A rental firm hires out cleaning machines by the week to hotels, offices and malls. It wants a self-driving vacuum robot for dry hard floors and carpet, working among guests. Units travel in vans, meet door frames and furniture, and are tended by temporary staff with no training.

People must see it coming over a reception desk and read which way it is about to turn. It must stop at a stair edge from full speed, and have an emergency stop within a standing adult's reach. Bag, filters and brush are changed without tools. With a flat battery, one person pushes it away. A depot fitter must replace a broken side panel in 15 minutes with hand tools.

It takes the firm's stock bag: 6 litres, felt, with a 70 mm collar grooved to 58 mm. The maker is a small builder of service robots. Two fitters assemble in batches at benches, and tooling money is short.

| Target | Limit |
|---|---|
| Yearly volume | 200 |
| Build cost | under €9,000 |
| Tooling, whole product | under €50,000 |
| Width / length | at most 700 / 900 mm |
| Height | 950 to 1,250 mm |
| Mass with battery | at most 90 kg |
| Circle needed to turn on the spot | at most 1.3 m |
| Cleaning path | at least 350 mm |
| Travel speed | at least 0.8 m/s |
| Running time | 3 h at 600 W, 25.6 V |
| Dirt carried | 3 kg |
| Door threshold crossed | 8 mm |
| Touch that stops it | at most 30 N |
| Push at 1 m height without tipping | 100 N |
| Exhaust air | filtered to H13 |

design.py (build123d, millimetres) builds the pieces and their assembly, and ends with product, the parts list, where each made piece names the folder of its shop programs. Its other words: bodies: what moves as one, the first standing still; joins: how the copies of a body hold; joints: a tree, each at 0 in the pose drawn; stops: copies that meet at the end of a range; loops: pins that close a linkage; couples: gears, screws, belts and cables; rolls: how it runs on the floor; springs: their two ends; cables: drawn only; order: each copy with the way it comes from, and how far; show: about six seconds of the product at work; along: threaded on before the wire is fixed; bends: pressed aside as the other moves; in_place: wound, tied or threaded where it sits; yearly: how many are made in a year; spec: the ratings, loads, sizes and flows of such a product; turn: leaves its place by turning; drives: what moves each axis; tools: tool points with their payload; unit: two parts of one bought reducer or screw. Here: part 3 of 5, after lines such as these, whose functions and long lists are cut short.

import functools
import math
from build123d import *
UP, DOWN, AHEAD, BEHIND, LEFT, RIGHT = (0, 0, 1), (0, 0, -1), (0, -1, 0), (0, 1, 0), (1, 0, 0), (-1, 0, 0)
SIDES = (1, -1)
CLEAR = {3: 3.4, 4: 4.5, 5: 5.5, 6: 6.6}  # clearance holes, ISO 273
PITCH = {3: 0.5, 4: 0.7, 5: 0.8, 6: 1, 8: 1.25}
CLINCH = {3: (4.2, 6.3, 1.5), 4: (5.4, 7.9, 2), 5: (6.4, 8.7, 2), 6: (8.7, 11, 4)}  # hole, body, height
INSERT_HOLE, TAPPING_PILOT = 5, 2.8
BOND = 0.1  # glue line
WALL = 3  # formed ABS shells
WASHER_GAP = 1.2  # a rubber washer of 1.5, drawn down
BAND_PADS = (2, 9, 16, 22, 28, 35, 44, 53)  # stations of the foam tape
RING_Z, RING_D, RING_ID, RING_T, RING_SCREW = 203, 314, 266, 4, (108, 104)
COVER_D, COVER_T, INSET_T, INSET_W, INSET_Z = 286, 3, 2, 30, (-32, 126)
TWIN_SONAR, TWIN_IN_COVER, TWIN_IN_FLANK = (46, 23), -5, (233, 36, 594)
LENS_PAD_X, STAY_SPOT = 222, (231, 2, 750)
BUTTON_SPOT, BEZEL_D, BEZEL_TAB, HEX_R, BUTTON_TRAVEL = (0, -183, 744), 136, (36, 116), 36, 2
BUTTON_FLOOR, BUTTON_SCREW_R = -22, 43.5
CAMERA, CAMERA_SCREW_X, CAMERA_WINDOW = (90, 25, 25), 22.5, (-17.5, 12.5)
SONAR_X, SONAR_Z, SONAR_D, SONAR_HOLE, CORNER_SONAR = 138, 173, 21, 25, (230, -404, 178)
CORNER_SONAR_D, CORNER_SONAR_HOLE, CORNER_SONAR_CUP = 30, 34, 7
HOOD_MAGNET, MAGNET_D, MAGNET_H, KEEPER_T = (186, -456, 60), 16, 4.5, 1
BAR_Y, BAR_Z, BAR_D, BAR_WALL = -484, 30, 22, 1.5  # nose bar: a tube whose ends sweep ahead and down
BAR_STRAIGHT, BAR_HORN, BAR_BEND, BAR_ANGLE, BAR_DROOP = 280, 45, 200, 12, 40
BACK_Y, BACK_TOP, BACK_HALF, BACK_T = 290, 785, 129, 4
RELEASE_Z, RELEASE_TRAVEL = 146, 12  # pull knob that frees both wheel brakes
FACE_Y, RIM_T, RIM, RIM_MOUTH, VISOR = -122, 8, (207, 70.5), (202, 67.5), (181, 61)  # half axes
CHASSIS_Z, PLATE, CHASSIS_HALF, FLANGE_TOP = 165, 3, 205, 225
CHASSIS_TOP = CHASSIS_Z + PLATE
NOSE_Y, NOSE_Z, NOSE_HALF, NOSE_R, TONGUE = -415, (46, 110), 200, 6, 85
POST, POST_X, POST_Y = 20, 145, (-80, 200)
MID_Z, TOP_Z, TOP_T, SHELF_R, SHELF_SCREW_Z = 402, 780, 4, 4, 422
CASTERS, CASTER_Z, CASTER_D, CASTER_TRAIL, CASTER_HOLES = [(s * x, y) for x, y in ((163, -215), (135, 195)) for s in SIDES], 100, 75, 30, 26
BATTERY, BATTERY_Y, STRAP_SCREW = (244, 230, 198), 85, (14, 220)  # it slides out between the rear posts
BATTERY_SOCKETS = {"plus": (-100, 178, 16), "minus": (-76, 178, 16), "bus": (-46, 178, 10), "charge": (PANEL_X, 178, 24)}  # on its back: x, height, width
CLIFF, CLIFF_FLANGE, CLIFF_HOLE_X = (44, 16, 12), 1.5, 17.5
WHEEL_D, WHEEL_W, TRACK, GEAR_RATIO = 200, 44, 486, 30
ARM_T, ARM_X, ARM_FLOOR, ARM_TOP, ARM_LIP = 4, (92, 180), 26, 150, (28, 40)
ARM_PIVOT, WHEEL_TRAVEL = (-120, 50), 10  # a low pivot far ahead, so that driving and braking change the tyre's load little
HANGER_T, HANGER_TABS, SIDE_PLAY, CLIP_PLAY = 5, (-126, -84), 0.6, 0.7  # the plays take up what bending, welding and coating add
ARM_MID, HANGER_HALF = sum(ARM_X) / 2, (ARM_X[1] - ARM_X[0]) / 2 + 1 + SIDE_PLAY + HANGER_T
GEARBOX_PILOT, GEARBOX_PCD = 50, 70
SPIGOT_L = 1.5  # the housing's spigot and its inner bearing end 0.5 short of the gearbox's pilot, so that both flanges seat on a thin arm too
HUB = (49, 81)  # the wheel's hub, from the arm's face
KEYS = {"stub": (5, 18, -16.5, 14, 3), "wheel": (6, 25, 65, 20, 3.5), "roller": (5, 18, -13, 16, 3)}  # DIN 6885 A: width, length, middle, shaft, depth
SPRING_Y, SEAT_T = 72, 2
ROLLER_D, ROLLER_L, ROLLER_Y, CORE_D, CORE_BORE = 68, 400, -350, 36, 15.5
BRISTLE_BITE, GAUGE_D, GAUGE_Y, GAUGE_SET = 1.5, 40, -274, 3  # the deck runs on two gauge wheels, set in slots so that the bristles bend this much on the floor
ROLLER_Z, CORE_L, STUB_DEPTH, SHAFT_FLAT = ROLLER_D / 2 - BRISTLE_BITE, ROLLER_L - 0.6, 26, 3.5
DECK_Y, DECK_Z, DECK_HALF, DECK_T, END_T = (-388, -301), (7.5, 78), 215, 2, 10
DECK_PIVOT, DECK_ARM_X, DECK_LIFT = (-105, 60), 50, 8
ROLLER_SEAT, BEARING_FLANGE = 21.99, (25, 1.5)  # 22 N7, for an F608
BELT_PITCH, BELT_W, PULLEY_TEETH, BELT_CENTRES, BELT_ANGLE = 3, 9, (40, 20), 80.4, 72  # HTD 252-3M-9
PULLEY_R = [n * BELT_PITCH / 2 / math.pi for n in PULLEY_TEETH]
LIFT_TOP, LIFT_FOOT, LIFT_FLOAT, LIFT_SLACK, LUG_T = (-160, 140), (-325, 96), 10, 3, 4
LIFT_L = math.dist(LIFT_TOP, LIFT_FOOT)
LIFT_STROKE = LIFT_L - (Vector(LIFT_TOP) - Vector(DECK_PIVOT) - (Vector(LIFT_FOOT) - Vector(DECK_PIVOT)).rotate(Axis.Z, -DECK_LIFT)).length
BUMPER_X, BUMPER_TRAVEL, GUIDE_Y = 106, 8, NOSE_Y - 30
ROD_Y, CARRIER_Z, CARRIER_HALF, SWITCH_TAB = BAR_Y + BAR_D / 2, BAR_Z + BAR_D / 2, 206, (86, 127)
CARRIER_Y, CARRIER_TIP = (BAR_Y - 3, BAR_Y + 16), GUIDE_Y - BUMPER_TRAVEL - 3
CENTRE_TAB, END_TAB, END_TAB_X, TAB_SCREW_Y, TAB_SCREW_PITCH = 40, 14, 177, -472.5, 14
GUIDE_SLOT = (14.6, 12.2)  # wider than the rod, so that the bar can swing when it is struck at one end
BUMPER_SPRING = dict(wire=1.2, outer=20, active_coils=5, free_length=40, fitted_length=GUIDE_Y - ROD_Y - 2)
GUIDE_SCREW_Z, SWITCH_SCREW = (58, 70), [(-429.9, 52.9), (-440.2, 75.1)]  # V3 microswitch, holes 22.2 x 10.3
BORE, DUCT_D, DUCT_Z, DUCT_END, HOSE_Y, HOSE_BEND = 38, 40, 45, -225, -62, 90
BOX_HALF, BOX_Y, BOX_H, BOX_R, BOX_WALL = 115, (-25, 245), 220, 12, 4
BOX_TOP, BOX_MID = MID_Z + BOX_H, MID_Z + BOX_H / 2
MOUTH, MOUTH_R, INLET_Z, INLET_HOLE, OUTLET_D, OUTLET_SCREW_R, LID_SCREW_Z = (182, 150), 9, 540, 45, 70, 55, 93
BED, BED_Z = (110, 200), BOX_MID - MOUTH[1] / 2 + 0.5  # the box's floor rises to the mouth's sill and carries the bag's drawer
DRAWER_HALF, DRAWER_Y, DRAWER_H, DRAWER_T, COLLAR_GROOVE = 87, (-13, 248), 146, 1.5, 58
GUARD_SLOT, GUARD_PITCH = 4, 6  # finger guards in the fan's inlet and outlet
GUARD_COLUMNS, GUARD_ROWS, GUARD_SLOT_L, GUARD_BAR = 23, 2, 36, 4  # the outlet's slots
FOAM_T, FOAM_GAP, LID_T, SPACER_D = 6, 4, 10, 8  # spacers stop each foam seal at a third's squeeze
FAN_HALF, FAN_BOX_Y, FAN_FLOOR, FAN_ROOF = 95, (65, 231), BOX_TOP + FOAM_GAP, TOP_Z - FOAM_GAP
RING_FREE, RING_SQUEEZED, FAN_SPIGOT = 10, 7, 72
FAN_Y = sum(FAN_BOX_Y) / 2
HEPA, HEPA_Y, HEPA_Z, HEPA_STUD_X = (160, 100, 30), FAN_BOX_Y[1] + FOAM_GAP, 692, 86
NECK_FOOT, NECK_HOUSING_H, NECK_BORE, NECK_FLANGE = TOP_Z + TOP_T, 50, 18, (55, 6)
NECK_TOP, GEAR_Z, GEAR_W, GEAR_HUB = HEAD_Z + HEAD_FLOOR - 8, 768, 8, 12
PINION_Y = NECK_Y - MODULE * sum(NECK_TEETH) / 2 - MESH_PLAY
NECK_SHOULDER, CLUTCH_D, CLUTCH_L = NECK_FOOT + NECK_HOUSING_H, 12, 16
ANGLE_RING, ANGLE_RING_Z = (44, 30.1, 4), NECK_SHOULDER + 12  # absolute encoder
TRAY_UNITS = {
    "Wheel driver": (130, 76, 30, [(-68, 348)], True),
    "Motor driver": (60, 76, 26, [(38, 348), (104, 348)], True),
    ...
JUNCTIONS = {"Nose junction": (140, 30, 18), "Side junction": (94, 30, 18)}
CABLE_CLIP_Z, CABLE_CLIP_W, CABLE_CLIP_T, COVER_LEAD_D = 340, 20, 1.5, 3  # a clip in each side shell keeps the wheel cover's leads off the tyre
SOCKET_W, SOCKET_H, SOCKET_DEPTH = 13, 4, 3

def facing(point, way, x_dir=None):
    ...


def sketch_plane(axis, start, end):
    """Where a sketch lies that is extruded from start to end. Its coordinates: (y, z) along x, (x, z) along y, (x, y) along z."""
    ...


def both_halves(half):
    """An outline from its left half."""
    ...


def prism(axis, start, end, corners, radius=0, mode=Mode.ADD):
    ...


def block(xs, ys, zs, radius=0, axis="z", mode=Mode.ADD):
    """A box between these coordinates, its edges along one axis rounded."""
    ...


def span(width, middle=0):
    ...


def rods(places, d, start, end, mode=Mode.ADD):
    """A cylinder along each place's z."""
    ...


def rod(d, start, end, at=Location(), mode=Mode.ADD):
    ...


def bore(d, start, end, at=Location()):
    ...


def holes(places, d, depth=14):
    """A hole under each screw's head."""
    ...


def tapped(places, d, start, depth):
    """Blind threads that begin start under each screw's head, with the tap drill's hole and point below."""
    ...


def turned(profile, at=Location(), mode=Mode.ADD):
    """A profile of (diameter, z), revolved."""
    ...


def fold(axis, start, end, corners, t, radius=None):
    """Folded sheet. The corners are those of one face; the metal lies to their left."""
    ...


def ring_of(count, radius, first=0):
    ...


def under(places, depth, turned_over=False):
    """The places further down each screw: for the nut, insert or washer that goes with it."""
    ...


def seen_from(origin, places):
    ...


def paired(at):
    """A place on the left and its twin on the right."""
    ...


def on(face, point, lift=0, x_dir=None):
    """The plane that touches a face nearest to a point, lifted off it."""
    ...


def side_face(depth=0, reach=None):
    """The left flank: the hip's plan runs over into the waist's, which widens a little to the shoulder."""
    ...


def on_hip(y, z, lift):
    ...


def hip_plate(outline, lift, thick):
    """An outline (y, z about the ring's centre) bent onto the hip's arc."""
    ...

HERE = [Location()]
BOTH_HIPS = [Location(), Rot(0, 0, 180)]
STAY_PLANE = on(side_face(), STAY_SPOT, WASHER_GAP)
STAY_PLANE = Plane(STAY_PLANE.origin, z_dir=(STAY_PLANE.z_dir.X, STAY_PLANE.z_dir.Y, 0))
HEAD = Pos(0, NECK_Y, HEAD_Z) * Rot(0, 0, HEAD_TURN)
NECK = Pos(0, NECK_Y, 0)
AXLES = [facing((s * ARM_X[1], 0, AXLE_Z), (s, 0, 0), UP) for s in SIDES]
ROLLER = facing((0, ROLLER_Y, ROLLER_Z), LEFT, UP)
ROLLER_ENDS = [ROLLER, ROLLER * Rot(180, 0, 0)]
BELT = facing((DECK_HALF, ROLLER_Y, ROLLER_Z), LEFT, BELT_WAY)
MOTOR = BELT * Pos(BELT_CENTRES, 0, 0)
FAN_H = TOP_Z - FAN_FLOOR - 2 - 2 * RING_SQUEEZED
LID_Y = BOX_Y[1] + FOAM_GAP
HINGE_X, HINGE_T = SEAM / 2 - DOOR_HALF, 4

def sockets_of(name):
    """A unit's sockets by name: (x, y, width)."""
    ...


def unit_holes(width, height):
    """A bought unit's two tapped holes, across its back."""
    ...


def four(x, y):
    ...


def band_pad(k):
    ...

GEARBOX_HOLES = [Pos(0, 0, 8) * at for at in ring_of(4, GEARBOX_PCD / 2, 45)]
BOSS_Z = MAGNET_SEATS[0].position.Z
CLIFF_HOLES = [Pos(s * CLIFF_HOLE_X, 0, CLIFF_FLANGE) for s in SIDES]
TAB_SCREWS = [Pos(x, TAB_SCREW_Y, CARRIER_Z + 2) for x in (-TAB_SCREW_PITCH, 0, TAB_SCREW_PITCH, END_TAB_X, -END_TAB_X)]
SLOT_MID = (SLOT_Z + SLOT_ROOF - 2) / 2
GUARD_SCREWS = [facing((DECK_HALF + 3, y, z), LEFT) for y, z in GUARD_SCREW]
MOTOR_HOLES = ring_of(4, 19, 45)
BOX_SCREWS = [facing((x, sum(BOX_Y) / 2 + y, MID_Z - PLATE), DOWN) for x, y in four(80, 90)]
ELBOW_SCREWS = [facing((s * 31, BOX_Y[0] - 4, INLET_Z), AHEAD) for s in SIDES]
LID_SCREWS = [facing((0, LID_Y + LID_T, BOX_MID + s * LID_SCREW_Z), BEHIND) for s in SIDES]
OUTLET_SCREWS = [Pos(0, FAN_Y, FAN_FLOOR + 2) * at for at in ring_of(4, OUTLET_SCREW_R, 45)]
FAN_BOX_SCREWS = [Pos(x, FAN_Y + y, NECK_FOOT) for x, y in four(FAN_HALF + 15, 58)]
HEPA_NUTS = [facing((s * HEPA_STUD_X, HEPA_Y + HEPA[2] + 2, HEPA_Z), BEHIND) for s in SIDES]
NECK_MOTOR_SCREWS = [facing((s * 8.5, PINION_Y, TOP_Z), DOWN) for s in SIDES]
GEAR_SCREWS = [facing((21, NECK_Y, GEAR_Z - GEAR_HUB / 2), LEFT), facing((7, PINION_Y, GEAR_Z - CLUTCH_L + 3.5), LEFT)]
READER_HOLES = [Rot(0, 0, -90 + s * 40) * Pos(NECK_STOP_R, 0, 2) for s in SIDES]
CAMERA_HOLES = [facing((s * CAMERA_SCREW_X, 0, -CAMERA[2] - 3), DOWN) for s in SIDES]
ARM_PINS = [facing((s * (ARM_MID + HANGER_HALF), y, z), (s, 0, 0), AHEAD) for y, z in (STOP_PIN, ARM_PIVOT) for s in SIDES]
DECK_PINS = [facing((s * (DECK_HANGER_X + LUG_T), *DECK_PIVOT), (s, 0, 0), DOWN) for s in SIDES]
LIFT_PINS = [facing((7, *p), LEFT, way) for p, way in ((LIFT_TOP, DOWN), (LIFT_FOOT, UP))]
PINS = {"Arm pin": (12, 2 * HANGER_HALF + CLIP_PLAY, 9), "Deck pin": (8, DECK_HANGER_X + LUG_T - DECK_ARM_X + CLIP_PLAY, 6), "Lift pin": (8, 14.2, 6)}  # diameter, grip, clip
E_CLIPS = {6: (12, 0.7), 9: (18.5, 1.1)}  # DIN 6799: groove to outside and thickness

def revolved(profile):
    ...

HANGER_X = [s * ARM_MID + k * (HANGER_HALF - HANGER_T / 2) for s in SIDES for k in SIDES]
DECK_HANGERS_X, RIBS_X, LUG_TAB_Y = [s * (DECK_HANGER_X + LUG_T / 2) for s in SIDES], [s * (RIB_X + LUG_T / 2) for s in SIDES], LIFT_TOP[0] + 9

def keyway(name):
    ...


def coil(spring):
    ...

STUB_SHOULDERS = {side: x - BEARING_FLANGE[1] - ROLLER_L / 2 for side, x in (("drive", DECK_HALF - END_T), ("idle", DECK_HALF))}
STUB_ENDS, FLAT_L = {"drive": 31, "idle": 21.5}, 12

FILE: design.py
def stub_profile(side):
    shoulder, end = STUB_SHOULDERS[side], STUB_ENDS[side]
    return [(0, -STUB_DEPTH), (15, -STUB_DEPTH), (15.95, 1 - STUB_DEPTH), (15.95, 1.5), (20, 1.5), (20, shoulder - 0.5), (11, shoulder - 0.5), (11, shoulder), (7.97, shoulder), (7.97, end - 0.5), (7, end), (0, end)]


def make_drive_stub():
    end = STUB_ENDS["drive"]
    with BuildPart() as stub:
        turned(stub_profile("drive"))
        keyway("roller")
        block((SHAFT_FLAT, 5), span(10), (end - FLAT_L, end), mode=Mode.SUBTRACT)  # for the pulley's set screw
    return stub.part


def make_idle_stub():
    with BuildPart() as stub:
        turned(stub_profile("idle"))
        keyway("roller")
    return stub.part


def make_thread_guard():
    return revolved([(16.2, 0), (46, 0), (46, 1.5), (16.2, 1.5)])


def belt_outline(large, small):
    """Round the two pulleys."""
    a = math.acos((large - small) / BELT_CENTRES)
    spot = lambda x, r, s: (x + r * math.cos(a), s * r * math.sin(a))
    with BuildSketch() as outline:
        with BuildLine():
            ThreePointArc(spot(0, large, 1), (-large, 0), spot(0, large, -1))
            ThreePointArc(spot(BELT_CENTRES, small, 1), (BELT_CENTRES + small, 0), spot(BELT_CENTRES, small, -1))
            for s in SIDES:
                Line(spot(0, large, s), spot(BELT_CENTRES, small, s))
        make_face()
    return outline.sketch


def make_belt_guard():
    screws = seen_from(BELT, GUARD_SCREWS)
    with BuildPart() as guard:
        extrude(belt_outline(25, 27), 20, dir=UP)
        for at in screws:
            x, y = at.position.X, at.position.Y
            block(span(12, x), (0, y + math.copysign(6, y)), (0, 3), 3)
        extrude(belt_outline(23, 25), 18, dir=UP, mode=Mode.SUBTRACT)
        holes(screws, CLEAR[4])
    return guard.part


# ================================================================ bumper
def make_bumper_carrier():
    (front, rear), zs = CARRIER_Y, (CARRIER_Z, CARRIER_Z + 2)
    with BuildPart() as carrier:
        block(span(2 * CARRIER_HALF), (front, BAR_Y + 7), zs, 3)
        block(span(2 * END_TAB_X + END_TAB), (front, rear), zs, 3)
        for s in SIDES:
            block([s * x for x in SWITCH_TAB], (BAR_Y, CARRIER_TIP), zs, 2)
        holes(TAB_SCREWS, CLEAR[3])
    return carrier.part


def bumper_tab(width, screws):
    """It lies under the carrier, and reaches under the hood's edge."""
    with BuildPart() as tab:
        block(span(width), (TAB_SCREW_Y - 4.5, CARRIER_TIP), (CARRIER_Z - 2, CARRIER_Z), 2)
        holes(screws, 3)
    return tab.part


def make_centre_tab():
    return bumper_tab(CENTRE_TAB, TAB_SCREWS[:3])


def make_end_tab():
    return bumper_tab(END_TAB, TAB_SCREWS[1:2])


@functools.cache
def bar_way():
    plane = Plane((0, BAR_Y, BAR_Z), LEFT, UP).rotated((BAR_DROOP, 0, 0))
    reach = BAR_BEND * math.tan(math.radians(BAR_ANGLE / 2))
    corner = Vector(BAR_STRAIGHT / 2 + reach, 0)
    tip = corner + Vector(BAR_HORN + reach, 0).rotate(Axis.Z, -BAR_ANGLE)
    with BuildLine(plane) as line:
        FilletPolyline(*both_halves([(tip.X, tip.Y), (corner.X, corner.Y)]), radius=BAR_BEND)
    return line.wire()


def make_nose_bar():
    with BuildPart() as bar:
        pipe(bar_way(), BAR_D, BAR_D - 2 * BAR_WALL)
    return bar.part


BAR_PLUG = [(0, -14), (17, -14), (18.8, -12), (18.8, 0), (21, 0), (21, 1.5), (16, 4), (0, 4)]
ROD_STOP, ROD_GROOVE = GUIDE_Y - ROD_Y - BUMPER_TRAVEL, NOSE_Y - ROD_Y
BUMPER_ROD = [(0, 0), (21, 0), (21, 2), (17, 2), (17, ROD_STOP), (11.9, ROD_STOP), (11.9, ROD_GROOVE), (9, ROD_GROOVE), (9, ROD_GROOVE + 1.15), (11.9, ROD_GROOVE + 1.15),
              (11.9, ROD_GROOVE + 3), (11, ROD_GROOVE + 3.5), (0, ROD_GROOVE + 3.5)]
GUIDE_W, GUIDE_Z = 22, (BAR_Z - BAR_D / 2, 80)


def make_bar_plug():
    return revolved(BAR_PLUG)


def make_bumper_rod():
    return revolved(BUMPER_ROD)


def make_bumper_spring():
    return coil(BUMPER_SPRING)


def make_bumper_guide():
    with BuildPart() as guide:
        block(span(GUIDE_W), (GUIDE_Y, NOSE_Y), GUIDE_Z)
        with BuildSketch(sketch_plane("y", GUIDE_Y, NOSE_Y)):
            with Locations((0, BAR_Z)):
                SlotOverall(*GUIDE_SLOT)
        extrude(amount=NOSE_Y - GUIDE_Y, mode=Mode.SUBTRACT)
        tapped([facing((0, NOSE_Y, z), BEHIND) for z in GUIDE_SCREW_Z], 4, 0, 11)
        holes([facing((GUIDE_W / 2, y, z), LEFT) for y, z in SWITCH_SCREW], 3, 30)
    return guide.part


# ================================================================ air path
def box_body(depth):
    with BuildPart() as body:
        block(span(2 * BOX_HALF), BOX_Y, (MID_Z, BOX_TOP))
        fillet(body.edges(), BOX_R)
        with BuildSketch(Plane.XY.offset(MID_Z)):
            with Locations((0, sum(BOX_Y) / 2)):
                RectangleRounded(*BED, 20)
        extrude(amount=BED_Z - BOX_WALL - MID_Z, taper=5, mode=Mode.SUBTRACT)
        floor, bed = body.faces().filter_by(Plane.XY).sort_by(Axis.Z)[:2]
        fillet([*floor.inner_wires()[0].edges(), *bed.edges()], 8)
        if depth:
            offset(amount=-depth)
    return body.part


def make_dust_box():
    with BuildPart() as box:
        add(box_body(0))
        add(box_body(BOX_WALL), mode=Mode.SUBTRACT)
        block(span(MOUTH[0]), span(20, BOX_Y[1]), span(MOUTH[1], BOX_MID), MOUTH_R, "y", Mode.SUBTRACT)
        holes([facing((0, BOX_Y[0], INLET_Z), AHEAD)], INLET_HOLE)
        holes([Pos(0, FAN_Y, BOX_TOP)], OUTLET_D)
        holes(BOX_SCREWS + ELBOW_SCREWS + LID_SCREWS + OUTLET_SCREWS, INSERT_HOLE, 20)
    return box.part


def make_bag_drawer():  # the bag is changed outside the robot; the drawer then leads its collar onto the spigot
    (front, rear), t, top = DRAWER_Y, DRAWER_T, BED_Z + DRAWER_H
    with BuildPart() as drawer:
        fold("y", front + 2 * t, rear - 2 * t, [(-DRAWER_HALF, INLET_Z), (-DRAWER_HALF, BED_Z), (DRAWER_HALF, BED_Z), (DRAWER_HALF, INLET_Z)], t)
        fold("x", *span(2 * DRAWER_HALF - 6 * t), [(front, top - 12), (front, BED_Z), (rear, BED_Z), (rear, top)], t)
        with BuildSketch(Plane.XZ.offset(-front - t)):
            SlotCenterPoint((0, top), (0, INLET_Z + 0.2), COLLAR_GROOVE + 0.4)
        extrude(amount=t, mode=Mode.SUBTRACT)
        with BuildSketch(Plane.XZ.offset(-rear)):
            with Locations((0, top - 24)):
                SlotOverall(100, 28)  # handle
        extrude(amount=t, mode=Mode.SUBTRACT)
        with BuildSketch(Plane.YZ):
            with Locations(((front + rear) / 2, (BED_Z + INLET_Z) / 2)), GridLocations(36, 0, 6, 1):
                SlotOverall(64, 20, rotation=90)
        extrude(amount=DRAWER_HALF, both=True, mode=Mode.SUBTRACT)
    return drawer.part


def make_box_lid():
    with BuildPart() as lid:
        block(span(MOUTH[0] + 30), (LID_Y, LID_Y + LID_T), span(2 * LID_SCREW_Z + 18, BOX_MID), 14, "y")
        holes(LID_SCREWS, CLEAR[4])
    return lid.part


def foam_frame(outside, inside, radii=(8, 3)):
    with BuildPart() as seal:
        block(*map(span, outside), (0, FOAM_T), radii[0])
        block(*map(span, inside), (0, FOAM_T), radii[1], mode=Mode.SUBTRACT)
    return seal.part


def make_lid_seal():
    return foam_frame([size + 26 for size in MOUTH], [size + 4 for size in MOUTH], (22, MOUTH_R + 2))


ELBOW_BEND, ELBOW_END = 30, 470


def pipe_way(*corners, radius):
    with BuildLine(Plane.YZ) as way:
        FilletPolyline(*corners, radius=radius)
    return way.wire()


def pipe(way, outside, inside):
    with BuildSketch(Plane(origin=way @ 0, z_dir=way % 0)) as section:
        Circle(outside / 2)
        Circle(inside / 2, mode=Mode.SUBTRACT)
    sweep(section.sketch, way)


def make_inlet_elbow():
    wall = facing((0, BOX_Y[0], INLET_Z), AHEAD)
    with BuildPart() as elbow:
        pipe(pipe_way((BOX_Y[0] + 32, INLET_Z), (HOSE_Y, INLET_Z), (HOSE_Y, ELBOW_END + 30), radius=ELBOW_BEND), INLET_HOLE - 1, BORE)
        turned([(BORE, 1), (BORE + 3, 1), (BORE + 3, 0), (DUCT_D, 0), (DUCT_D, -28), (DUCT_D - 1, -30), (BORE - 2, -30), (BORE - 2, -2)], Pos(0, HOSE_Y, ELBOW_END + 30))
        block(span(76), (BOX_Y[0] - 4, BOX_Y[0]), span(58, INLET_Z), 12, "y")
        bore(BORE, 0, 4, wall)
        turned([(BORE + 2, -32), (INLET_HOLE + 1, -32), (INLET_HOLE + 1, -23)], wall, Mode.SUBTRACT)  # lead-in for the bag's seal
        turned([(48, 0), (53.6, 0), (53.6, 1.5), (48, 1.5)], wall, Mode.SUBTRACT)  # for an O-ring 48 x 2
        holes(ELBOW_SCREWS, CLEAR[4])
    return elbow.part


FAN_GROMMET = facing((72, FAN_BOX_Y[0], 750), AHEAD)


def make_fan_box():  # floor and sides
    (front, rear), inside, floor = FAN_BOX_Y, FAN_HALF - 2, FAN_FLOOR + 2
    with BuildPart() as box:
        fold("y", front + 2, rear - 2, [(FAN_HALF + 27, FAN_ROOF), (inside, FAN_ROOF), (inside, floor), (-inside, floor), (-inside, FAN_ROOF), (-FAN_HALF - 27, FAN_ROOF)], 2)
        with BuildSketch(Plane.XY.offset(FAN_FLOOR)):
            for k in range(-5, 6):
                with Locations((k * GUARD_PITCH, FAN_Y)):
                    SlotOverall(2 * math.floor(math.sqrt((OUTLET_D / 2) ** 2 - (k * GUARD_PITCH) ** 2)), GUARD_SLOT, rotation=90)
        extrude(amount=2, mode=Mode.SUBTRACT)
        holes(OUTLET_SCREWS, CLEAR[4])
        holes(FAN_BOX_SCREWS, CLINCH[5][0])
    return box.part


def fan_wall(y):
    """An end wall of the fan box: it covers floor and sides, and is welded to them all along."""
    block(span(2 * FAN_HALF + 12), (y, y + 2), (FAN_FLOOR, FAN_ROOF), 1, "y")


def make_fan_front():
    with BuildPart() as wall:
        fan_wall(FAN_BOX_Y[0])
        holes([FAN_GROMMET], 14, 4)
    return wall.part


def make_fan_back():
    with BuildPart() as wall:
        fan_wall(FAN_BOX_Y[1] - 2)
        with BuildSketch(Plane.XZ.offset(-FAN_BOX_Y[1])):
            with Locations((0, HEPA_Z)), GridLocations(GUARD_PITCH, GUARD_SLOT_L + GUARD_BAR, GUARD_COLUMNS, GUARD_ROWS):
                SlotOverall(GUARD_SLOT_L, GUARD_SLOT, rotation=90)
        extrude(amount=2, mode=Mode.SUBTRACT)
        holes(under(HEPA_NUTS, HEPA[2] + 2 + FOAM_GAP), 4, 3)
    return wall.part


def make_roof_seal():
    return foam_frame((2 * FAN_HALF + 18, FAN_BOX_Y[1] - FAN_BOX_Y[0] + 4), (2 * FAN_HALF - 14, FAN_BOX_Y[1] - FAN_BOX_Y[0] - 20), (3, 3))


def make_filter_seal():
    return foam_frame(HEPA[:2], [size - 22 for size in HEPA[:2]], (3, 6))


def flat_ring(outside, inside, t):
    return revolved([(inside, 0), (outside, 0), (outside, t), (inside, t)])


def make_fan_gasket():
    with BuildPart() as gasket:
        rod(2 * OUTLET_SCREW_R + 22, 0, FOAM_T)
        bore(OUTLET_D + 6, 0, FOAM_T)
        rods(ring_of(4, OUTLET_SCREW_R, 45), SPACER_D, 0, FOAM_T, Mode.SUBTRACT)
    return gasket.part


def make_fan_ring():
    return flat_ring(100, FAN_SPIGOT - 2, RING_FREE)


def make_fan_lining():
    with BuildPart() as pad:
        block(span(120), span(136), (0, 10), 3)
    return pad.part


def make_filter_grille():
    y = HEPA_Y + HEPA[2]
    with BuildPart() as grille:
        block(span(2 * HEPA_STUD_X + 16), (y, y + 2), span(HEPA[1], HEPA_Z), 8, "y")
        with BuildSketch(Plane.XZ.offset(-y - 2)):
            with Locations((0, HEPA_Z)), GridLocations(47, 40, 3, 2):
                RectangleRounded(42, 35, 4)
        extrude(amount=2, mode=Mode.SUBTRACT)
        holes(HEPA_NUTS, CLEAR[4])
    return grille.part


# ================================================================ standard parts
BUTTON_HEADS = {3: (5.7, 1.65), 4: (7.6, 2.2), 5: (9.5, 2.75), 6: (10.5, 3.3), 8: (14, 4.4)}

BEARINGS = {608: (8, 12.5, 22, 7), 6004: (20, 27, 42, 12), 6805: (25, 28.8, 37, 7)}  # bore, inner ring, outside, width
WASHER_T = 1.5


def socket(d, top):
    with BuildSketch(Plane.XY.offset(top)) as hexagon:
        RegularPolygon(0.3 * d, 6, major_radius=False)
    extrude(hexagon.sketch, -0.35 * d, mode=Mode.SUBTRACT)


def shank(d, length):
    return [(0, -length), (0.8 * d, -length), (d, 0.12 * d - length), (d, 0)]


def button_screw(d, length):
    head, high = BUTTON_HEADS[d]
    with BuildPart() as screw:
        turned([*shank(d, length), (head, 0), (head, 0.15 * high), (0.9 * head, 0.42 * high), (0.72 * head, 0.75 * high), (0.42 * head, high), (0, high)])
        socket(0.9 * d, high)
    return screw.part


def cap_screw(d, length):
    with BuildPart() as screw:
        turned([*shank(d, length), (1.7 * d, 0), (1.7 * d, 0.9 * d), (1.54 * d, d), (0, d)])
        socket(1.3 * d, d)
    return screw.part


def set_screw(d, length):
    with BuildPart() as screw:
        turned([*shank(d, length), (0, 0)])
        socket(0.8 * d, 0)
    return screw.part


def tapping_screw(length):
    return revolved([(0, -length), (0.7, -length), (3.5, 2.8 - length), (3.5, 0), (6.6, 0), (6.6, 1.7), (4.5, 2.9), (0, 2.9)])


def thumb_screw(length):
    return revolved([*shank(4, length), (8, 0), (8, 6), (16, 6), (16, 9.5), (0, 9.5)])


def flat_thumb_screw(length):
    return revolved([*shank(4, length), (16, 0), (16, 3), (15, 3.5), (0, 3.5)])


def dowel(d, length):
    return revolved([(0, 0), (0.8 * d, 0), (d, 0.1 * d), (d, length - 0.1 * d), (0.8 * d, length), (0, length)])


def lock_nut():
    with BuildPart() as nut:
        add(panel_nut(6, 10, 5.2))
        turned([(6, 5.2), (9.4, 5.2), (8, 7), (6, 7)])
    return nut.part


def knurled_nut():
    return revolved([(4, 0), (8, 0), (8, 5.2), (16, 5.2), (16, 9.2), (4, 9.2)])


def clinch_nut(d):
    hole, body, high = CLINCH[d]
    return revolved([(d, -0.9), (hole, -0.9), (hole, 0), (body, 0), (body, high), (d, high)])


def insert(d, length):
    return revolved([(d, -length), (d + 1, -length), (d + 1, 0), (d, 0)])


def stud():
    return revolved([(0, 0), (4, 0), (4, 49.5), (3.1, 50), (0, 50)])


def panel_nut(d, flats, t):
    with BuildPart() as nut:
        with BuildSketch():
            RegularPolygon(flats / 2, 6, major_radius=False)
            Circle(d / 2, mode=Mode.SUBTRACT)
        extrude(amount=t)
    return nut.part


def e_clip(groove):
    outside, t = E_CLIPS[groove]
    with BuildPart() as clip:
        turned([(groove, 0), (outside, 0), (outside, t), (groove, t)])
        block((0, outside), span(0.85 * groove), (0, t), mode=Mode.SUBTRACT)
    return clip.part


def inner_ring(name):
    d, ring, _, width = BEARINGS[name]
    return flat_ring(ring, d, width)


def outer_ring(name):
    _, ring, d, width = BEARINGS[name]
    return revolved([(ring + 0.2, 0.3), (d - 4, 0.3), (d - 4, 0), (d, 0), (d, width), (d - 4, width), (d - 4, width - 0.3), (ring + 0.2, width - 0.3)])


def flanged_ring():
    (flange, t), d = BEARING_FLANGE, BEARINGS[608][2]
    with BuildPart() as ring:
        add(outer_ring(608))
        turned([(d - 1, 0), (flange, 0), (flange, t), (d - 1, t)])
    return ring.part


def o_ring(d, cord):
    with BuildPart() as ring:
        Torus((d + cord) / 2, cord / 2)
    return ring.part


def flanged_bush(d, outside, flange):
    return revolved([(d, -ARM_T), (outside, -ARM_T), (outside, 0), (flange, 0), (flange, 1), (d, 1)])


def grommet(hole, t, inside):
    return revolved([(inside, -t - 4), (hole - 1, -t - 4), (hole + 1.2, -t - 1), (hole + 1.2, -t), (hole, -t), (hole, 0), (hole + 3, 0), (hole + 3, 1), (hole + 1, 1.5), (inside, 1.5)])


def parallel_key(name):
    width, length, *_ = KEYS[name]
    with BuildPart() as key:
        with BuildSketch():
            SlotOverall(length, width)
        extrude(amount=width)
    return key.part


def keyed_bore(name, start, end):
    width, _, _, shaft, depth = KEYS[name]
    bore(shaft, start, end)
    block((0, shaft / 2 - depth + width + 0.3), span(width), (start, end), mode=Mode.SUBTRACT)


def flat_pad(size, zs):
    with BuildPart() as pad:
        block(*map(span, size), zs)
    return pad.part


# ================================================================ bought units
def keyed_hollow(at, width, height):
    """A socket's mouth, with one corner cut off so that its plug goes in one way round."""
    x, y = width / 2, height / 2
    with BuildSketch(Plane(at)) as mouth:
        Polygon((-x, -y), (x, -y), (x, y - 1.5), (x - 1.5, y), (-x, y), align=None)
    extrude(mouth.sketch, -SOCKET_DEPTH, mode=Mode.SUBTRACT)


def shroud(at, width):
    """A touch-proof socket that stands on a unit's face."""
    with Locations(at * Pos(0, 0, SOCKET_H / 2 - 3)):
        Box(width, SOCKET_W, SOCKET_H + 6)
    keyed_hollow(at * Pos(0, 0, SOCKET_H), width - 2, SOCKET_W - 2)


def gear_case():
    with BuildPart() as case:
        turned([(37, -2), (GEARBOX_PILOT, -2), (GEARBOX_PILOT, -ARM_T), (80, -ARM_T), (80, -12), (62, -12), (62, -58), (12, -58), (12, -52), (50, -52), (50, -20), (30, -20), (30, -ARM_T), (37, -ARM_T)])
        holes(GEARBOX_HOLES, 5, 20)
    return case.part


def planet_carrier():
    with BuildPart() as carrier:
        turned([(0, -4), (29.9, -4), (29.9, -20.1), (48, -20.1), (48, -51.9), (12, -51.9), (12, -37), (0, -37)])
        keyed_bore("stub", -31, 0)
    return carrier.part


def wheel_motor():
    with BuildPart() as motor:
        turned([(8, -58), (70, -58), (72, -59), (72, -117), (70, -118), (8, -118), (8, -112), (40, -112), (40, -64), (8, -64)])
        block((30, 44), span(18), (-116, -98), 3)
    return motor.part


def wheel_rotor():
    return revolved([(0, -38), (11, -38), (11, -51), (7.9, -51), (7.9, -64.1), (38, -64.1), (38, -111.9), (7.9, -111.9), (7.9, -160), (0, -160)])


def wheel_brake():
    with BuildPart() as brake:
        turned([(9, -118), (62, -118), (62, -144), (58, -146), (9, -146)])
        block((-52, -28), span(8), (-135, -131), 2)  # release lever
        block((-53, -28), span(10), (-121, -118), 2)  # stop for its cable's sheath
        rod(2, -132, -120, Pos(-48, 0, 0))
    return brake.part


def wheel_encoder():
    with BuildPart() as encoder:
        turned([(9, -146), (40, -146), (40, -164), (36, -166), (0, -166), (0, -161), (9, -161)])
        block((16, 26), span(12), (-162, -150), 2)
    return encoder.part


WHEEL_SIDES = span(WHEEL_W, TRACK / 2 - ARM_X[1])


def wheel_rim():
    inner, outer = WHEEL_SIDES
    with BuildPart() as rim:
        turned([(0, HUB[0]), (40, HUB[0]), (44, 60), (148, 60), (152, inner), (160, inner), (160, outer), (152, outer), (148, 66), (44, 66), (40, HUB[1]), (0, HUB[1])])
        keyed_bore("wheel", *HUB)
        rods(ring_of(5, 50), 32, 50, 70, Mode.SUBTRACT)
    return rim.part


def tyre():
    with BuildPart() as tread:
        turned([(160, WHEEL_SIDES[0]), (WHEEL_D, WHEEL_SIDES[0]), (WHEEL_D, WHEEL_SIDES[1]), (160, WHEEL_SIDES[1])])
        fillet(tread.edges().filter_by(GeomType.CIRCLE).group_by(SortBy.RADIUS)[-1], 8)
    return tread.part


CASTER_AXLE = facing((0, CASTER_TRAIL, CASTER_D / 2), LEFT)


def caster_plate():
    with BuildPart() as plate:
        block(span(70), span(70), (CASTER_Z - 3, CASTER_Z), 6)
        turned([(0, CASTER_Z - 3), (46, CASTER_Z - 3), (46, 91), (12, 91), (12, 83.9), (20, 83.9), (20, 81), (0, 81)])
        holes([Pos(x, y, CASTER_Z) for x, y in four(CASTER_HOLES, CASTER_HOLES)], CLEAR[6], 4)
    return plate.part


def caster_fork():
    with BuildPart() as fork:
        rod(46, 84, 90.9)
        for s in SIDES:
            prism("x", *sorted((s * 13.5, s * 16)), [(-16, 86), (16, 86), (CASTER_TRAIL + 12, 40), (CASTER_TRAIL + 6, 27), (CASTER_TRAIL - 10, 27)], 2)
        rod(7.9, -18, 18, CASTER_AXLE)
        bore(12.1, 80, 92)
    return fork.part


def caster_wheel():
    with BuildPart() as wheel:
        turned([(8, -13.4), (18, -13.4), (20, -6), (54, -6), (58, -12), (CASTER_D - 6, -12), (CASTER_D, -7), (CASTER_D, 7), (CASTER_D - 6, 12), (58, 12), (54, 6), (20, 6), (18, 13.4), (8, 13.4)], CASTER_AXLE)
    return wheel.part


def gauge_stud():
    return revolved([(0, -13), (5, -13), (6, -12.3), (6, 0), (12, 0), (12, 2), (7.9, 2), (7.9, 16.2), (12, 16.2), (12, 18.5), (0, 18.5)])


def gauge_wheel():
    return revolved([(8, 2.1), (GAUGE_D - 4, 2.1), (GAUGE_D, 5), (GAUGE_D, 13.2), (GAUGE_D - 4, 16.1), (8, 16.1)])


def brush_motor():
    with BuildPart() as motor:
        turned([(8, -2), (20, -2), (20, -LUG_T), (57, -LUG_T), (57, -102), (53, -104), (0, -104), (0, -99), (8, -99), (8, -92), (30, -92), (30, -16), (8, -16)])
        holes(MOTOR_HOLES, 4, 13)
    return motor.part


def brush_rotor():
    with BuildPart() as rotor:
        turned([(0, 16), (7, 16), (7.96, 15.5), (7.96, -16.1), (28, -16.1), (28, -91.9), (7.96, -91.9), (7.96, -98), (0, -98)])
        block((SHAFT_FLAT, 5), span(10), (16 - FLAT_L, 16), mode=Mode.SUBTRACT)
    return rotor.part


PULLEY_Z, PITCH_LINE = (2, 16), 0.38
PULLEY_MID = sum(PULLEY_Z) / 2


def pulley(k):
    """Only the motor's has flanges: the belt is hung over it, and slid onto the roller's."""
    (low, high), d = PULLEY_Z, 2 * (PULLEY_R[k] - PITCH_LINE)
    rim = d + (5 if k else -3)
    with BuildPart() as wheel:
        turned([(8, low), (rim, low), (rim, low + 2), (d, low + 2), (d, high - 2), (rim, high - 2), (rim, high), (8, high)])
        rods(ring_of(PULLEY_TEETH[k], d / 2 - 0.3), 1.8, low + 2, high - 2, Mode.SUBTRACT)
        bore(3, 0, d, facing((0, 0, PULLEY_MID), LEFT))
    return wheel.part


def belt():
    with BuildPart() as band:
        extrude(belt_outline(*[r - PITCH_LINE + 1.2 for r in PULLEY_R]), BELT_W / 2, dir=UP, both=True)
        extrude(belt_outline(*[r - PITCH_LINE for r in PULLEY_R]), BELT_W, dir=UP, both=True, mode=Mode.SUBTRACT)
    return band.part


def strip_brush():
    half = [(12.1, 3.1), (15.9, 3.1), (15.9, 1.6), (CORE_D / 2 + 1, 1.6), (ROLLER_D / 2 - 0.1, 1.4)]
    with BuildPart() as brush:
        prism("z", *span(CORE_L), [*half, *[(x, -y) for x, y in reversed(half)]])
    return brush.part


def clevis(z, toward):
    """An actuator's forked end, with its eye at z."""
    block(span(14), span(16), (z - toward * 8, z + toward * 28), 5, "x")
    block(span(LUG_T + 0.4), span(20), (z - toward * 10, z + toward * 22), mode=Mode.SUBTRACT)
    bore(8, -10, 10, facing((0, 0, z), LEFT))


def lift_case():
    with BuildPart() as case:
        clevis(0, 1)
        block((-50, 17), span(34), (22, 46), 12)
        rod(26, 46, 120)
        rod(30, 46, 104, Pos(-32, 0, 0))
        bore(14.1, 80 - LIFT_STROKE, 120)
    return case.part


def lift_rod():
    with BuildPart() as ram:
        clevis(LIFT_L, -1)
        rod(14, 80, LIFT_L - 26)
    return ram.part


def bumper_switch():
    with BuildPart() as switch:
        block(span(10), (-443, -427), (50, 78), 1.5, "x")
        holes([facing((5, y, z), LEFT) for y, z in SWITCH_SCREW], 3.1)
    return switch.part


def switch_lever():
    with BuildPart() as lever:
        prism("x", -2.5, 2.5, [(-443, 76), (-443, 72), (-454.1, CARRIER_Z - 1), (-454.5, CARRIER_Z - 1), (-443.4, 72), (-443.4, 76)])
    return lever.part


CLIFF_TAIL = facing((0, CLIFF[1] / 2, CLIFF[2] - 3), BEHIND, LEFT)


def cliff_sensor():
    length, width, height = CLIFF
    with BuildPart() as sensor:
        block(span(length), span(width), (0, CLIFF_FLANGE), 3)
        block(span(26), span(width), (0, height), 2)
        holes(CLIFF_HOLES, CLEAR[3])
        holes([Pos(x, 0, height) for x in span(12)], 8, 1)
        keyed_hollow(CLIFF_TAIL, 8, 4)
    return sensor.part


def scanner():
    with BuildPart() as laser:
        block(span(60), (-21, 27), (0, 60), 5, "y")
        turned([(0, 27), (54, 27), (54, 33), (50, 34), (44, 60), (46, 61), (44, 63), (0, 63)], facing((0, 0, 30), BEHIND))
        holes(under([Pos(x, 0, 0) for x in (-20, 20)], 0, True), 4, 8)
    return laser.part


def sonar():
    return revolved([(0, 1.4), (SONAR_D - 6, 1.4), (SONAR_D - 6, 1.8), (SONAR_D - 1, 1.8), (SONAR_D, 1.3), (SONAR_D, -16), (14, -16), (14, -22), (0, -22)])


def corner_sonar():
    d, floor = CORNER_SONAR_D, 1.5 - CORNER_SONAR_CUP
    return revolved([(0, floor), (SONAR_D - 5, floor), (d - 3, 1.5), (d, 1.5), (d, -8), (SONAR_D, -16), (14, -16), (14, -22), (0, -22)])


def twin_sonar():
    with BuildPart() as sensor:
        with BuildSketch(Plane.XY.offset(2)):
            SlotOverall(TWIN_SONAR[0] - 0.4, TWIN_SONAR[1] - 0.4)
        extrude(amount=-20)
        holes([Pos(s * 11, 0, 2) for s in SIDES], 16, 2)
    return sensor.part


def depth_camera():
    with BuildPart() as camera:
        with BuildSketch():
            SlotOverall(*CAMERA[:2])
        extrude(amount=-CAMERA[2])
        for x, d in ((-32, 9), (-14, 13), (17, 9), (32, 8)):
            turned([(0, 1), (d, 1), (d, 0), (d - 3, -2), (0, -1)], Pos(x, 0, 0), Mode.SUBTRACT)
        holes(CAMERA_HOLES, 3, 8)
    return camera.part


def button_switch():
    top = BUTTON_FLOOR + 2
    return revolved([(8.1, top), (19, top), (19, BUTTON_FLOOR), (16, BUTTON_FLOOR), (16, -36), (14, -36), (14, -48), (0, -48), (0, -30 - BUTTON_TRAVEL),
                     (12, -30 - BUTTON_TRAVEL), (12, -28), (8.1, -28)])


def button_plunger():
    return revolved([(0, -8), (8, -8), (8, -28), (11.8, -28), (11.8, -30), (0, -30)])


STOP_TRAVEL = 4


def stop_switch():
    return revolved([(14.1, 10), (27, 10), (30, 7), (30, WASHER_GAP), (22, WASHER_GAP), (22, -18), (21, -18), (21, -46), (0, -46), (0, -STOP_TRAVEL), (18, -STOP_TRAVEL), (18, 2), (14.1, 2)])


def stop_button():
    return revolved([(0, 0), (17.8, 0), (17.8, 2), (14, 2), (14, 16), (38, 16), (40, 18), (40, 24), (34, 28), (18, 30), (0, 30)])


RELEASE_L = 60


def release_body():
    return revolved([(8.1, 3), (22, 3), (22, 0), (16, 0), (16, -RELEASE_L), (0, -RELEASE_L), (0, -30), (12, -30), (12, RELEASE_TRAVEL - 28), (8.1, RELEASE_TRAVEL - 28)])


def release_knob():
    return revolved([(0, -30), (11.8, -30), (11.8, -28), (8, -28), (8, 14), (26, 18), (30, 20), (30, 24), (26, 26), (0, 26)])


def pot_magnet():
    return revolved([*shank(4, 7), (MAGNET_D, 0), (MAGNET_D, MAGNET_H), (0, MAGNET_H)])


def led_strip():
    with BuildSketch() as outline:
        Circle(RING_ID / 2 - 0.5)
        Circle(RING_ID / 2 - 6, mode=Mode.SUBTRACT)
        Rectangle(INSET_W + 18, RING_D, align=(Align.CENTER, Align.MIN), mode=Mode.SUBTRACT)
    with BuildPart() as strip:
        hip_plate(outline.sketch, WASHER_GAP + 1, RING_T - 1)
    return strip.part


def ring_socket():
    with BuildPart() as housing:
        block(span(10), span(14), (-12, 0), 1)
        keyed_hollow(facing((0, 0, -12), DOWN, BEHIND), 10, 6)
    return housing.part


def shoulder_lamp():
    with BuildPart() as lamp:
        block(span(40), span(11), (BOND, 7), 2)
    return lamp.part


def neck_motor():
    with BuildPart() as motor:
        turned([(4.1, -2.5), (7, -2.5), (7, 0), (25, 0), (25, 21), (24.4, 21), (24.4, 52), (21, 52), (21, 62), (0, 62), (0, 8), (10, 8), (10, 5), (4.1, 5)])
        holes(seen_from(Pos(0, PINION_Y, NECK_FOOT), NECK_MOTOR_SCREWS), 3, TOP_T + 5)
    return motor.part


def neck_motor_shaft():
    tip = GEAR_Z - CLUTCH_L - NECK_FOOT
    with BuildPart() as shaft:
        turned([(0, tip), (4, tip), (4, 5.1), (9.8, 5.1), (9.8, 7.9), (0, 7.9)])
        block((1.5, 3), span(6), (tip, tip + 8), mode=Mode.SUBTRACT)
    return shaft.part


def slip_clutch():
    with BuildPart() as clutch:
        turned([(4, -CLUTCH_L), (14, -CLUTCH_L), (14, -9), (22, -9), (22, 0), (CLUTCH_D + 0.03, 0), (CLUTCH_D + 0.03, GEAR_W - 0.5), (CLUTCH_D - 1, GEAR_W), (4, GEAR_W)])
        holes(seen_from(Pos(0, PINION_Y, GEAR_Z), GEAR_SCREWS[1:]), 3, 7)
    return clutch.part


READER_TOP = ANGLE_RING_Z + ANGLE_RING[2] + 2 - NECK_SHOULDER


def angle_reader():
    with BuildPart() as reader:
        turned([(40, 0), (58, 0), (58, 2), (40, 2)])
        block(span(60), (-30, -13), (0, 2), mode=Mode.INTERSECT)
        block(span(16), (-30, -ANGLE_RING[0] / 2 - 0.5), (0, READER_TOP), 1)
        holes(READER_HOLES, CLEAR[3])
    return reader.part


def fan_housing():
    with BuildPart() as fan:
        turned([(48, -5), (FAN_SPIGOT, -5), (FAN_SPIGOT, 0), (122, 0), (130, 6), (130, 56), (104, 64), (104, FAN_H), (FAN_SPIGOT, FAN_H), (FAN_SPIGOT, FAN_H + 5), (0, FAN_H + 5),
                (0, 126), (8, 126), (8, 120), (44, 120), (44, 66), (8, 66), (8, 52), (124, 52), (124, 8), (48, 4)])
        with PolarLocations(62, 8), Locations((0, 0, 36)):
            Box(12, 26, 18, mode=Mode.SUBTRACT)
    return fan.part


def fan_rotor():
    with BuildPart() as rotor:
        turned([(0, 12), (16, 14), (24, 26), (108, 30), (108, 32), (7.9, 34), (7.9, 66.1), (42, 66.1), (42, 119.9), (7.9, 119.9), (7.9, 125), (0, 125)])
        with Locations(*[at * Rot(0, 0, 35) for at in ring_of(9, 38)]), Locations((0, 0, 21)):
            Box(32, 1, 20)
    return rotor.part


def hepa_filter():
    width, height, depth = HEPA
    with BuildPart() as cassette:
        block(span(width), span(height), (0, depth), 3)
        block(span(2 * HEPA_STUD_X + 12), span(20), (0, depth), 3)
        holes([Pos(s * HEPA_STUD_X, 0, depth) for s in SIDES], CLEAR[4], depth)
        with BuildSketch(Plane.XY.offset(depth)):
            with GridLocations(8, 0, 18, 1):
                Rectangle(4, height - 16)
        extrude(amount=4 - depth, mode=Mode.SUBTRACT)
    return cassette.part


def pre_filter():
    return revolved([(0, 0), (OUTLET_D + 1, 0), (OUTLET_D + 1, -BOX_WALL), (100, -BOX_WALL), (100, -16), (0, -16)])


COLLAR_AT = facing((0, DRAWER_Y[0] + DRAWER_T / 2, INLET_Z), BEHIND)
COLLAR_T, COLLAR_BORE = 9, INLET_HOLE + 1


def dust_bag():
    def sack(depth):
        with BuildPart() as body:
            block(span(2 * (DRAWER_HALF - 3 - depth)), (COLLAR_AT.position.Y + COLLAR_T / 2 + depth, DRAWER_Y[1] - 6 - depth), (BED_Z + DRAWER_T + depth, BED_Z + DRAWER_H + 1 - depth))
            fillet(body.edges(), 12 - depth)
        return body.part

    outside, inside = sack(0), sack(1)
    with BuildPart() as bag:
        add(outside)
        add(inside, mode=Mode.SUBTRACT)
        bore(COLLAR_BORE, 0, 10, COLLAR_AT)
    return bag.part


def bag_collar():
    half = [(COLLAR_BORE, COLLAR_T / 2), (70, COLLAR_T / 2), (70, 1), (COLLAR_GROOVE, 1)]
    return revolved([*half, *[(d, -z) for d, z in reversed(half)]])


HOSE_D, HOSE_ENDS = 46, (DUCT_END - 36, ELBOW_END + 28)


def hose():
    with BuildPart() as tube:
        pipe(pipe_way((HOSE_ENDS[0], DUCT_Z), (HOSE_Y, DUCT_Z), (HOSE_Y, HOSE_ENDS[1]), radius=HOSE_BEND), HOSE_D, DUCT_D - 0.08)
    return tube.part


def hose_clip():
    with BuildPart() as clip:
        block((HOSE_D / 2 + 0.2, HOSE_D / 2 + 9), span(20), span(9), 3, "y")
        rod(HOSE_D + 1.4, -4.5, 4.5)
        bore(HOSE_D, -5, 5)
    return clip.part


def cable_clip():
    t, half, roof = CABLE_CLIP_T, COVER_LEAD_D + 0.5, CABLE_CLIP_T + COVER_LEAD_D
    with BuildPart() as clip:
        block(span(CABLE_CLIP_W), span(CABLE_CLIP_W), (0, t), 2)
        prism("y", *span(8), [(-half - t, t), (-half, t), (-half, roof), (half, roof), (half, roof - t), (half + 2 * t, roof + t), (-half - t, roof + t)])  # sprung finger with its barb
    return clip.part


def battery_socket(name):
    x, z, _ = BATTERY_SOCKETS[name]
    return facing((x, BATTERY[1] / 2, z), BEHIND, LEFT)


def battery():
    width, depth, height = BATTERY
    with BuildPart() as pack:
        block(span(width), span(depth), (0, height))
        fillet(pack.edges(), 6)
        for s in SIDES:
            block(span(30, s * width / 2), span(100), (height - 50, height - 22), 6, "x", Mode.SUBTRACT)  # grips
            block(span(88, s * 76), (depth / 2 - 2, depth / 2 + 36), (36, 48))  # handles to pull it out by
            block(span(72, s * 76), (depth / 2, depth / 2 + 28), (36, 48), 3, mode=Mode.SUBTRACT)
        for name, (*_, wide) in BATTERY_SOCKETS.items():
            shroud(battery_socket(name), wide)
    return pack.part


def unit_box(width, height, depth):
    block(span(width), span(height), (0, depth), 3)
    holes(under([Pos(x, y, 0) for x, y in unit_holes(width, height)], 0, True), 4, 7)


def cased_unit(name):
    width, height, depth, *more = (TRAY_UNITS | JUNCTIONS)[name]
    with BuildPart() as unit:
        unit_box(width, height, depth)
        if more and more[-1]:
            with BuildSketch(Plane.XY.offset(depth)):
                with GridLocations(8, 0, width // 8 - 1, 1):
                    Rectangle(4, height)
            extrude(amount=-5, mode=Mode.SUBTRACT)
        for x, y, wide in sockets_of(name).values():
            shroud(Pos(x, y, depth), wide)
        if name == "Distribution block":
            with Locations((0, 0, depth)), GridLocations(38, 0, 3, 1):
                Box(19, 5, 16)  # blade fuses
    return unit.part


def power_unit(height):
    with BuildPart() as unit:
        unit_box(70, 50, height)
        rods([Pos(s * 20, 0, height) for s in SIDES], 14, 0, 8)
    return unit.part


def isolator():
    with BuildPart() as switch:
        unit_box(66, 66, 40)
        rod(40, -8, 0)
        block(span(10), span(36), (-24, -8), 4)
    return switch.part


def charge_socket():
    with BuildPart() as inlet:
        unit_box(66, 66, 40)
        rod(40, -8, 0)
        rods(ring_of(3, 10, 90), 9, -8, 6, Mode.SUBTRACT)
    return inlet.part


def reset_button():
    return revolved([(0, 2.5), (12, 2.5), (12, 2), (17, 2), (19, 0), (16, 0), (16, -14), (14, -14), (14, -24), (0, -24)])


def hinge_leaf(side):
    """The fixed leaf (-1) has the outer knuckles and the pin."""
    with BuildPart() as leaf:
        block((side * 4.2, side * 22), (-HINGE_T, 0), span(42))
        for zs in [(-10, 10)] if side > 0 else [(-21, -10.1), (10.1, 21)]:
            block((0, side * 5), (0.2 - HINGE_T, 0), zs)
            rod(2 * HINGE_T - 0.4, *zs)
        rod(4 if side > 0 else 3.9, -21, 21, mode=Mode.SUBTRACT if side > 0 else Mode.ADD)
        holes([facing((side * 12, 0, z), BEHIND) for z in (-14, 14)], 4)
    return leaf.part


CAM_Z = -2 * BACK_T


def latch_body():
    return revolved([(10.1, 4), (23, 4), (27, 0), (20, 0), (20, CAM_Z + 0.2), (10.1, CAM_Z + 0.2)])


def latch_knob():
    with BuildPart() as knob:
        turned([(0, CAM_Z), (10, CAM_Z), (10, 4.1), (18, 4.1), (18, 8), (0, 8)])
        block(span(30), span(6), (7, 18), 2.5)
        block(span(6), span(6), (CAM_Z - 2.8, CAM_Z))
        bore(4, CAM_Z - 3, 0)
    return knob.part


def latch_cam():
    with BuildPart() as cam:
        block((-9, 36), span(18), (CAM_Z - 3, CAM_Z), 6)
        chamfer(cam.edges().group_by(Axis.Z)[-1], 1)  # lead-in
        block(span(6.05), span(6.05), (CAM_Z - 3, CAM_Z), mode=Mode.SUBTRACT)
    return cam.part


# ================================================================ parts list
def each_of(origins, *places):
    return [origin * at for origin in origins for at in places]


def lifted(*heights):
    return [Pos(0, 0, z) for z in heights]


def female(d, places, start, depth, pitch=None):
    """A bought unit's tapped holes."""
    return [{"male": False, "d": d, "pitch": pitch or PITCH[d], "from": spot(at, -start), "to": spot(at, -start - depth)} for at in places]


def male(d, pitch, start, end):
    return [{"male": True, "d": d, "pitch": pitch, "from": [0, 0, start], "to": [0, 0, end]}]


def spot(at, z=0):
    return [round(v, 3) for v in (at * Pos(0, 0, z)).position]


def way(at, sign=1):
    return [round(v * sign, 5) + 0 for v in Plane(at).z_dir]


def backs(spots):
    return under([Pos(x, y, 0) for x, y in spots], 0, True)


OVER, MIRROR_Y = Rot(180, 0, 0), Rot(0, 180, 0)
CASTER_PLACES = [Pos(x, y, 0) for x, y in CASTERS]
SPRING_FEET = [Pos(s * ARM_MID, SPRING_Y, ARM_FLOOR + ARM_T) for s in SIDES]
SPRING_HEADS = [facing((s * ARM_MID, SPRING_Y, CHASSIS_Z), DOWN) for s in SIDES]
STUBS = each_of(ROLLER_ENDS, Pos(0, 0, ROLLER_L / 2))
RODS = [facing((s * BUMPER_X, ROD_Y, BAR_Z), BEHIND) for s in SIDES]
SWITCHES = [Pos(s * (BUMPER_X - GUIDE_W / 2 - 5), 0, 0) for s in SIDES]
FACE = HEAD * facing((0, FACE_Y, 0), AHEAD, LEFT)
NECK_MOTOR = Pos(0, PINION_Y, NECK_FOOT)
NECK_BEARINGS = each_of([NECK], *lifted(NECK_FOOT, NECK_FOOT + NECK_HOUSING_H - BEARINGS[6805][3]))
WHEEL_BEARINGS = each_of(AXLES, *lifted(-SPIGOT_L, 26))
FLANK_SONARS = paired(facing(on(side_face(), TWIN_IN_FLANK).origin, LEFT, BEHIND))
COVER_SONARS = each_of(BOTH_HIPS, on_hip(0, RING_Z + TWIN_IN_COVER, WASHER_GAP + RING_T))
LAMPS = paired(facing((LENS_PAD_X, 15, 792), RIGHT, BEHIND))
PULLEYS = [ROLLER * Pos(0, 0, DECK_HALF), MOTOR]
ROLLER_BEARINGS = [at * Pos(0, 0, z) for at, z in zip(STUBS, STUB_SHOULDERS.values())]
RING_SOCKETS = each_of(BOTH_HIPS, on_hip(0, RING_Z + 27, WASHER_GAP + RING_T - INSET_T - BOND))
CABLE_CLIPS = each_of(BOTH_HIPS, on_hip(0, CABLE_CLIP_Z, -WALL - BOND) * OVER * Rot(0, 0, 90))
BATTERY_AT, PINION = Pos(0, BATTERY_Y, CHASSIS_TOP + 2), Pos(0, PINION_Y, GEAR_Z)
HOSE_CLIPS = [facing((0, DUCT_END - 24, DUCT_Z), BEHIND, LEFT), Pos(0, HOSE_Y, ELBOW_END + 16)]
BAND_TAPE = [at for k in BAND_PADS for at in paired(band_pad(k))]
BAND_TAPE = BAND_TAPE[::2] + BAND_TAPE[1::2]
BUSHES = [facing((s * x, *ARM_PIVOT), (s * k, 0, 0)) for s in SIDES for x, k in zip(ARM_X, (-1, 1))]
clips = lambda name, pins: under(pins, PINS[name][1] + E_CLIPS[PINS[name][2]][1])

STEEL, STAINLESS, SHEET_ALU, BAR_ALU, ACETAL = "mild steel S235", "stainless steel 304", "aluminium 5052-H32", "aluminium 6061-T6", "acetal (POM)"
WHITE, SILVER, BLACK, POWDER, BLUE = "#f2f0ee plastic", "#b4bcc6 paint", "#08090b plastic", "black paint", "#7fd0f0 plastic"
# name: material, finish, places
MADE = {
    "Chassis": (STEEL, POWDER, HERE),
    "Arm hanger": (STEEL, POWDER, [Pos(x, 0, 0) for x in HANGER_X]),
    "Deck hanger": (STEEL, POWDER, [Pos(x, 0, 0) for x in DECK_HANGERS_X]),
    "Nose rib": (STEEL, POWDER, [Pos(x, 0, 0) for x in RIBS_X]),
    "Lift lug": (STEEL, POWDER, HERE),
    "Caster stool": (STEEL, POWDER, each_of(CASTER_PLACES, Pos(0, 0, CASTER_Z))),
    "Shell post": (STEEL, POWDER, each_of(each_of(BOTH_HIPS, Pos(0, 0, RING_Z)), Location(), OVER)),
    "Battery tray": (STEEL, POWDER, [Pos(0, BATTERY_Y, CHASSIS_TOP)]),
    "Battery strap": (STEEL, "zinc steel", [Pos(0, BATTERY_Y, CHASSIS_TOP)]),
    "Battery pad": ("foam", "black rubber", [Pos(0, BATTERY_Y + BATTERY[1] / 2 - 26, CHASSIS_TOP + 2 + BATTERY[2])]),
    "Front post": (BAR_ALU, "aluminium", [Pos(s * POST_X, POST_Y[0], 0) for s in SIDES]),
    "Rear post": (BAR_ALU, "aluminium", [Pos(s * POST_X, POST_Y[1], 0) for s in SIDES]),
    "Middle shelf": (SHEET_ALU, "aluminium", HERE),
    "Top shelf": (SHEET_ALU, "aluminium", HERE),
    "Electronics tray": (SHEET_ALU, "aluminium", HERE),
    "Shoulder stay": (STEEL, "zinc steel", [Pos(0, 0, STAY_PLANE.origin.Z) * turn for turn in (Location(), MIRROR_Y)]),
    "Scanner bracket": (SHEET_ALU, POWDER, HERE),
    "Slot post": ("ABS", BLACK, [Pos(0, 0, SLOT_MID) * turn for turn in (Location(), MIRROR_Y)]),
    "Hood boss": (BAR_ALU, "aluminium", [Pos(s * HOOD_MAGNET[0], NOSE_Y, BOSS_Z) for s in SIDES]),
    "Swing arm left": (STEEL, "zinc steel", HERE),
    "Swing arm right": (STEEL, "zinc steel", HERE),
    "Bearing housing": (BAR_ALU, "aluminium", AXLES),
    "Wheel shaft": ("steel C45", "blackened steel", AXLES),
    "Hair guard": ("stainless steel 303", "stainless steel", AXLES),
    "Spring seat": (ACETAL, BLACK, SPRING_FEET + SPRING_HEADS),
    "Wheel spring": ("spring steel", "zinc steel", under(SPRING_FEET, -SEAT_T)),
    "Stop sleeve": ("rubber NBR", "black rubber", under(ARM_PINS[:2], 2 * HANGER_HALF - HANGER_T - 0.5)),
    "Arm pin": ("stainless steel 303", "stainless steel", ARM_PINS),
    "Deck pin": ("stainless steel 303", "stainless steel", DECK_PINS),
    "Lift pin": ("stainless steel 303", "stainless steel", LIFT_PINS),
    "Deck housing": (SHEET_ALU, "aluminium", HERE),
    "Deck arm": (SHEET_ALU, "aluminium", [Pos(DECK_ARM_X, 0, 0), Pos(-DECK_ARM_X - LUG_T, 0, 0)]),
    "Deck lug": (SHEET_ALU, "aluminium", HERE),
    "Duct": (BAR_ALU, "aluminium", [facing((0, DECK_Y[1], DUCT_Z), BEHIND)]),
    "Motor plate": (SHEET_ALU, "aluminium", HERE),
    "End plate": (BAR_ALU, "aluminium", HERE),
    "Sole plate": (STAINLESS, "stainless steel", HERE),
    "Rear strip": ("rubber EPDM", "black rubber", HERE),
    "Strip clamp": (STAINLESS, "stainless steel", HERE),
    "Roller core": ("aluminium 6063-T6", "aluminium", [ROLLER]),
    "Drive stub": ("stainless steel 303", "stainless steel", STUBS[:1]),
    "Idle stub": ("stainless steel 303", "stainless steel", STUBS[1:]),
    "Thread guard": (STAINLESS, "stainless steel", STUBS),
    "Belt guard": ("ABS", BLACK, [BELT]),
    "Bumper carrier": (STAINLESS, POWDER, HERE),
    "Nose bar": (STAINLESS, POWDER, HERE),
    "Bar plug": ("ABS", "#128a4c plastic", paired(facing(bar_way() @ 0, -(bar_way() % 0)))),
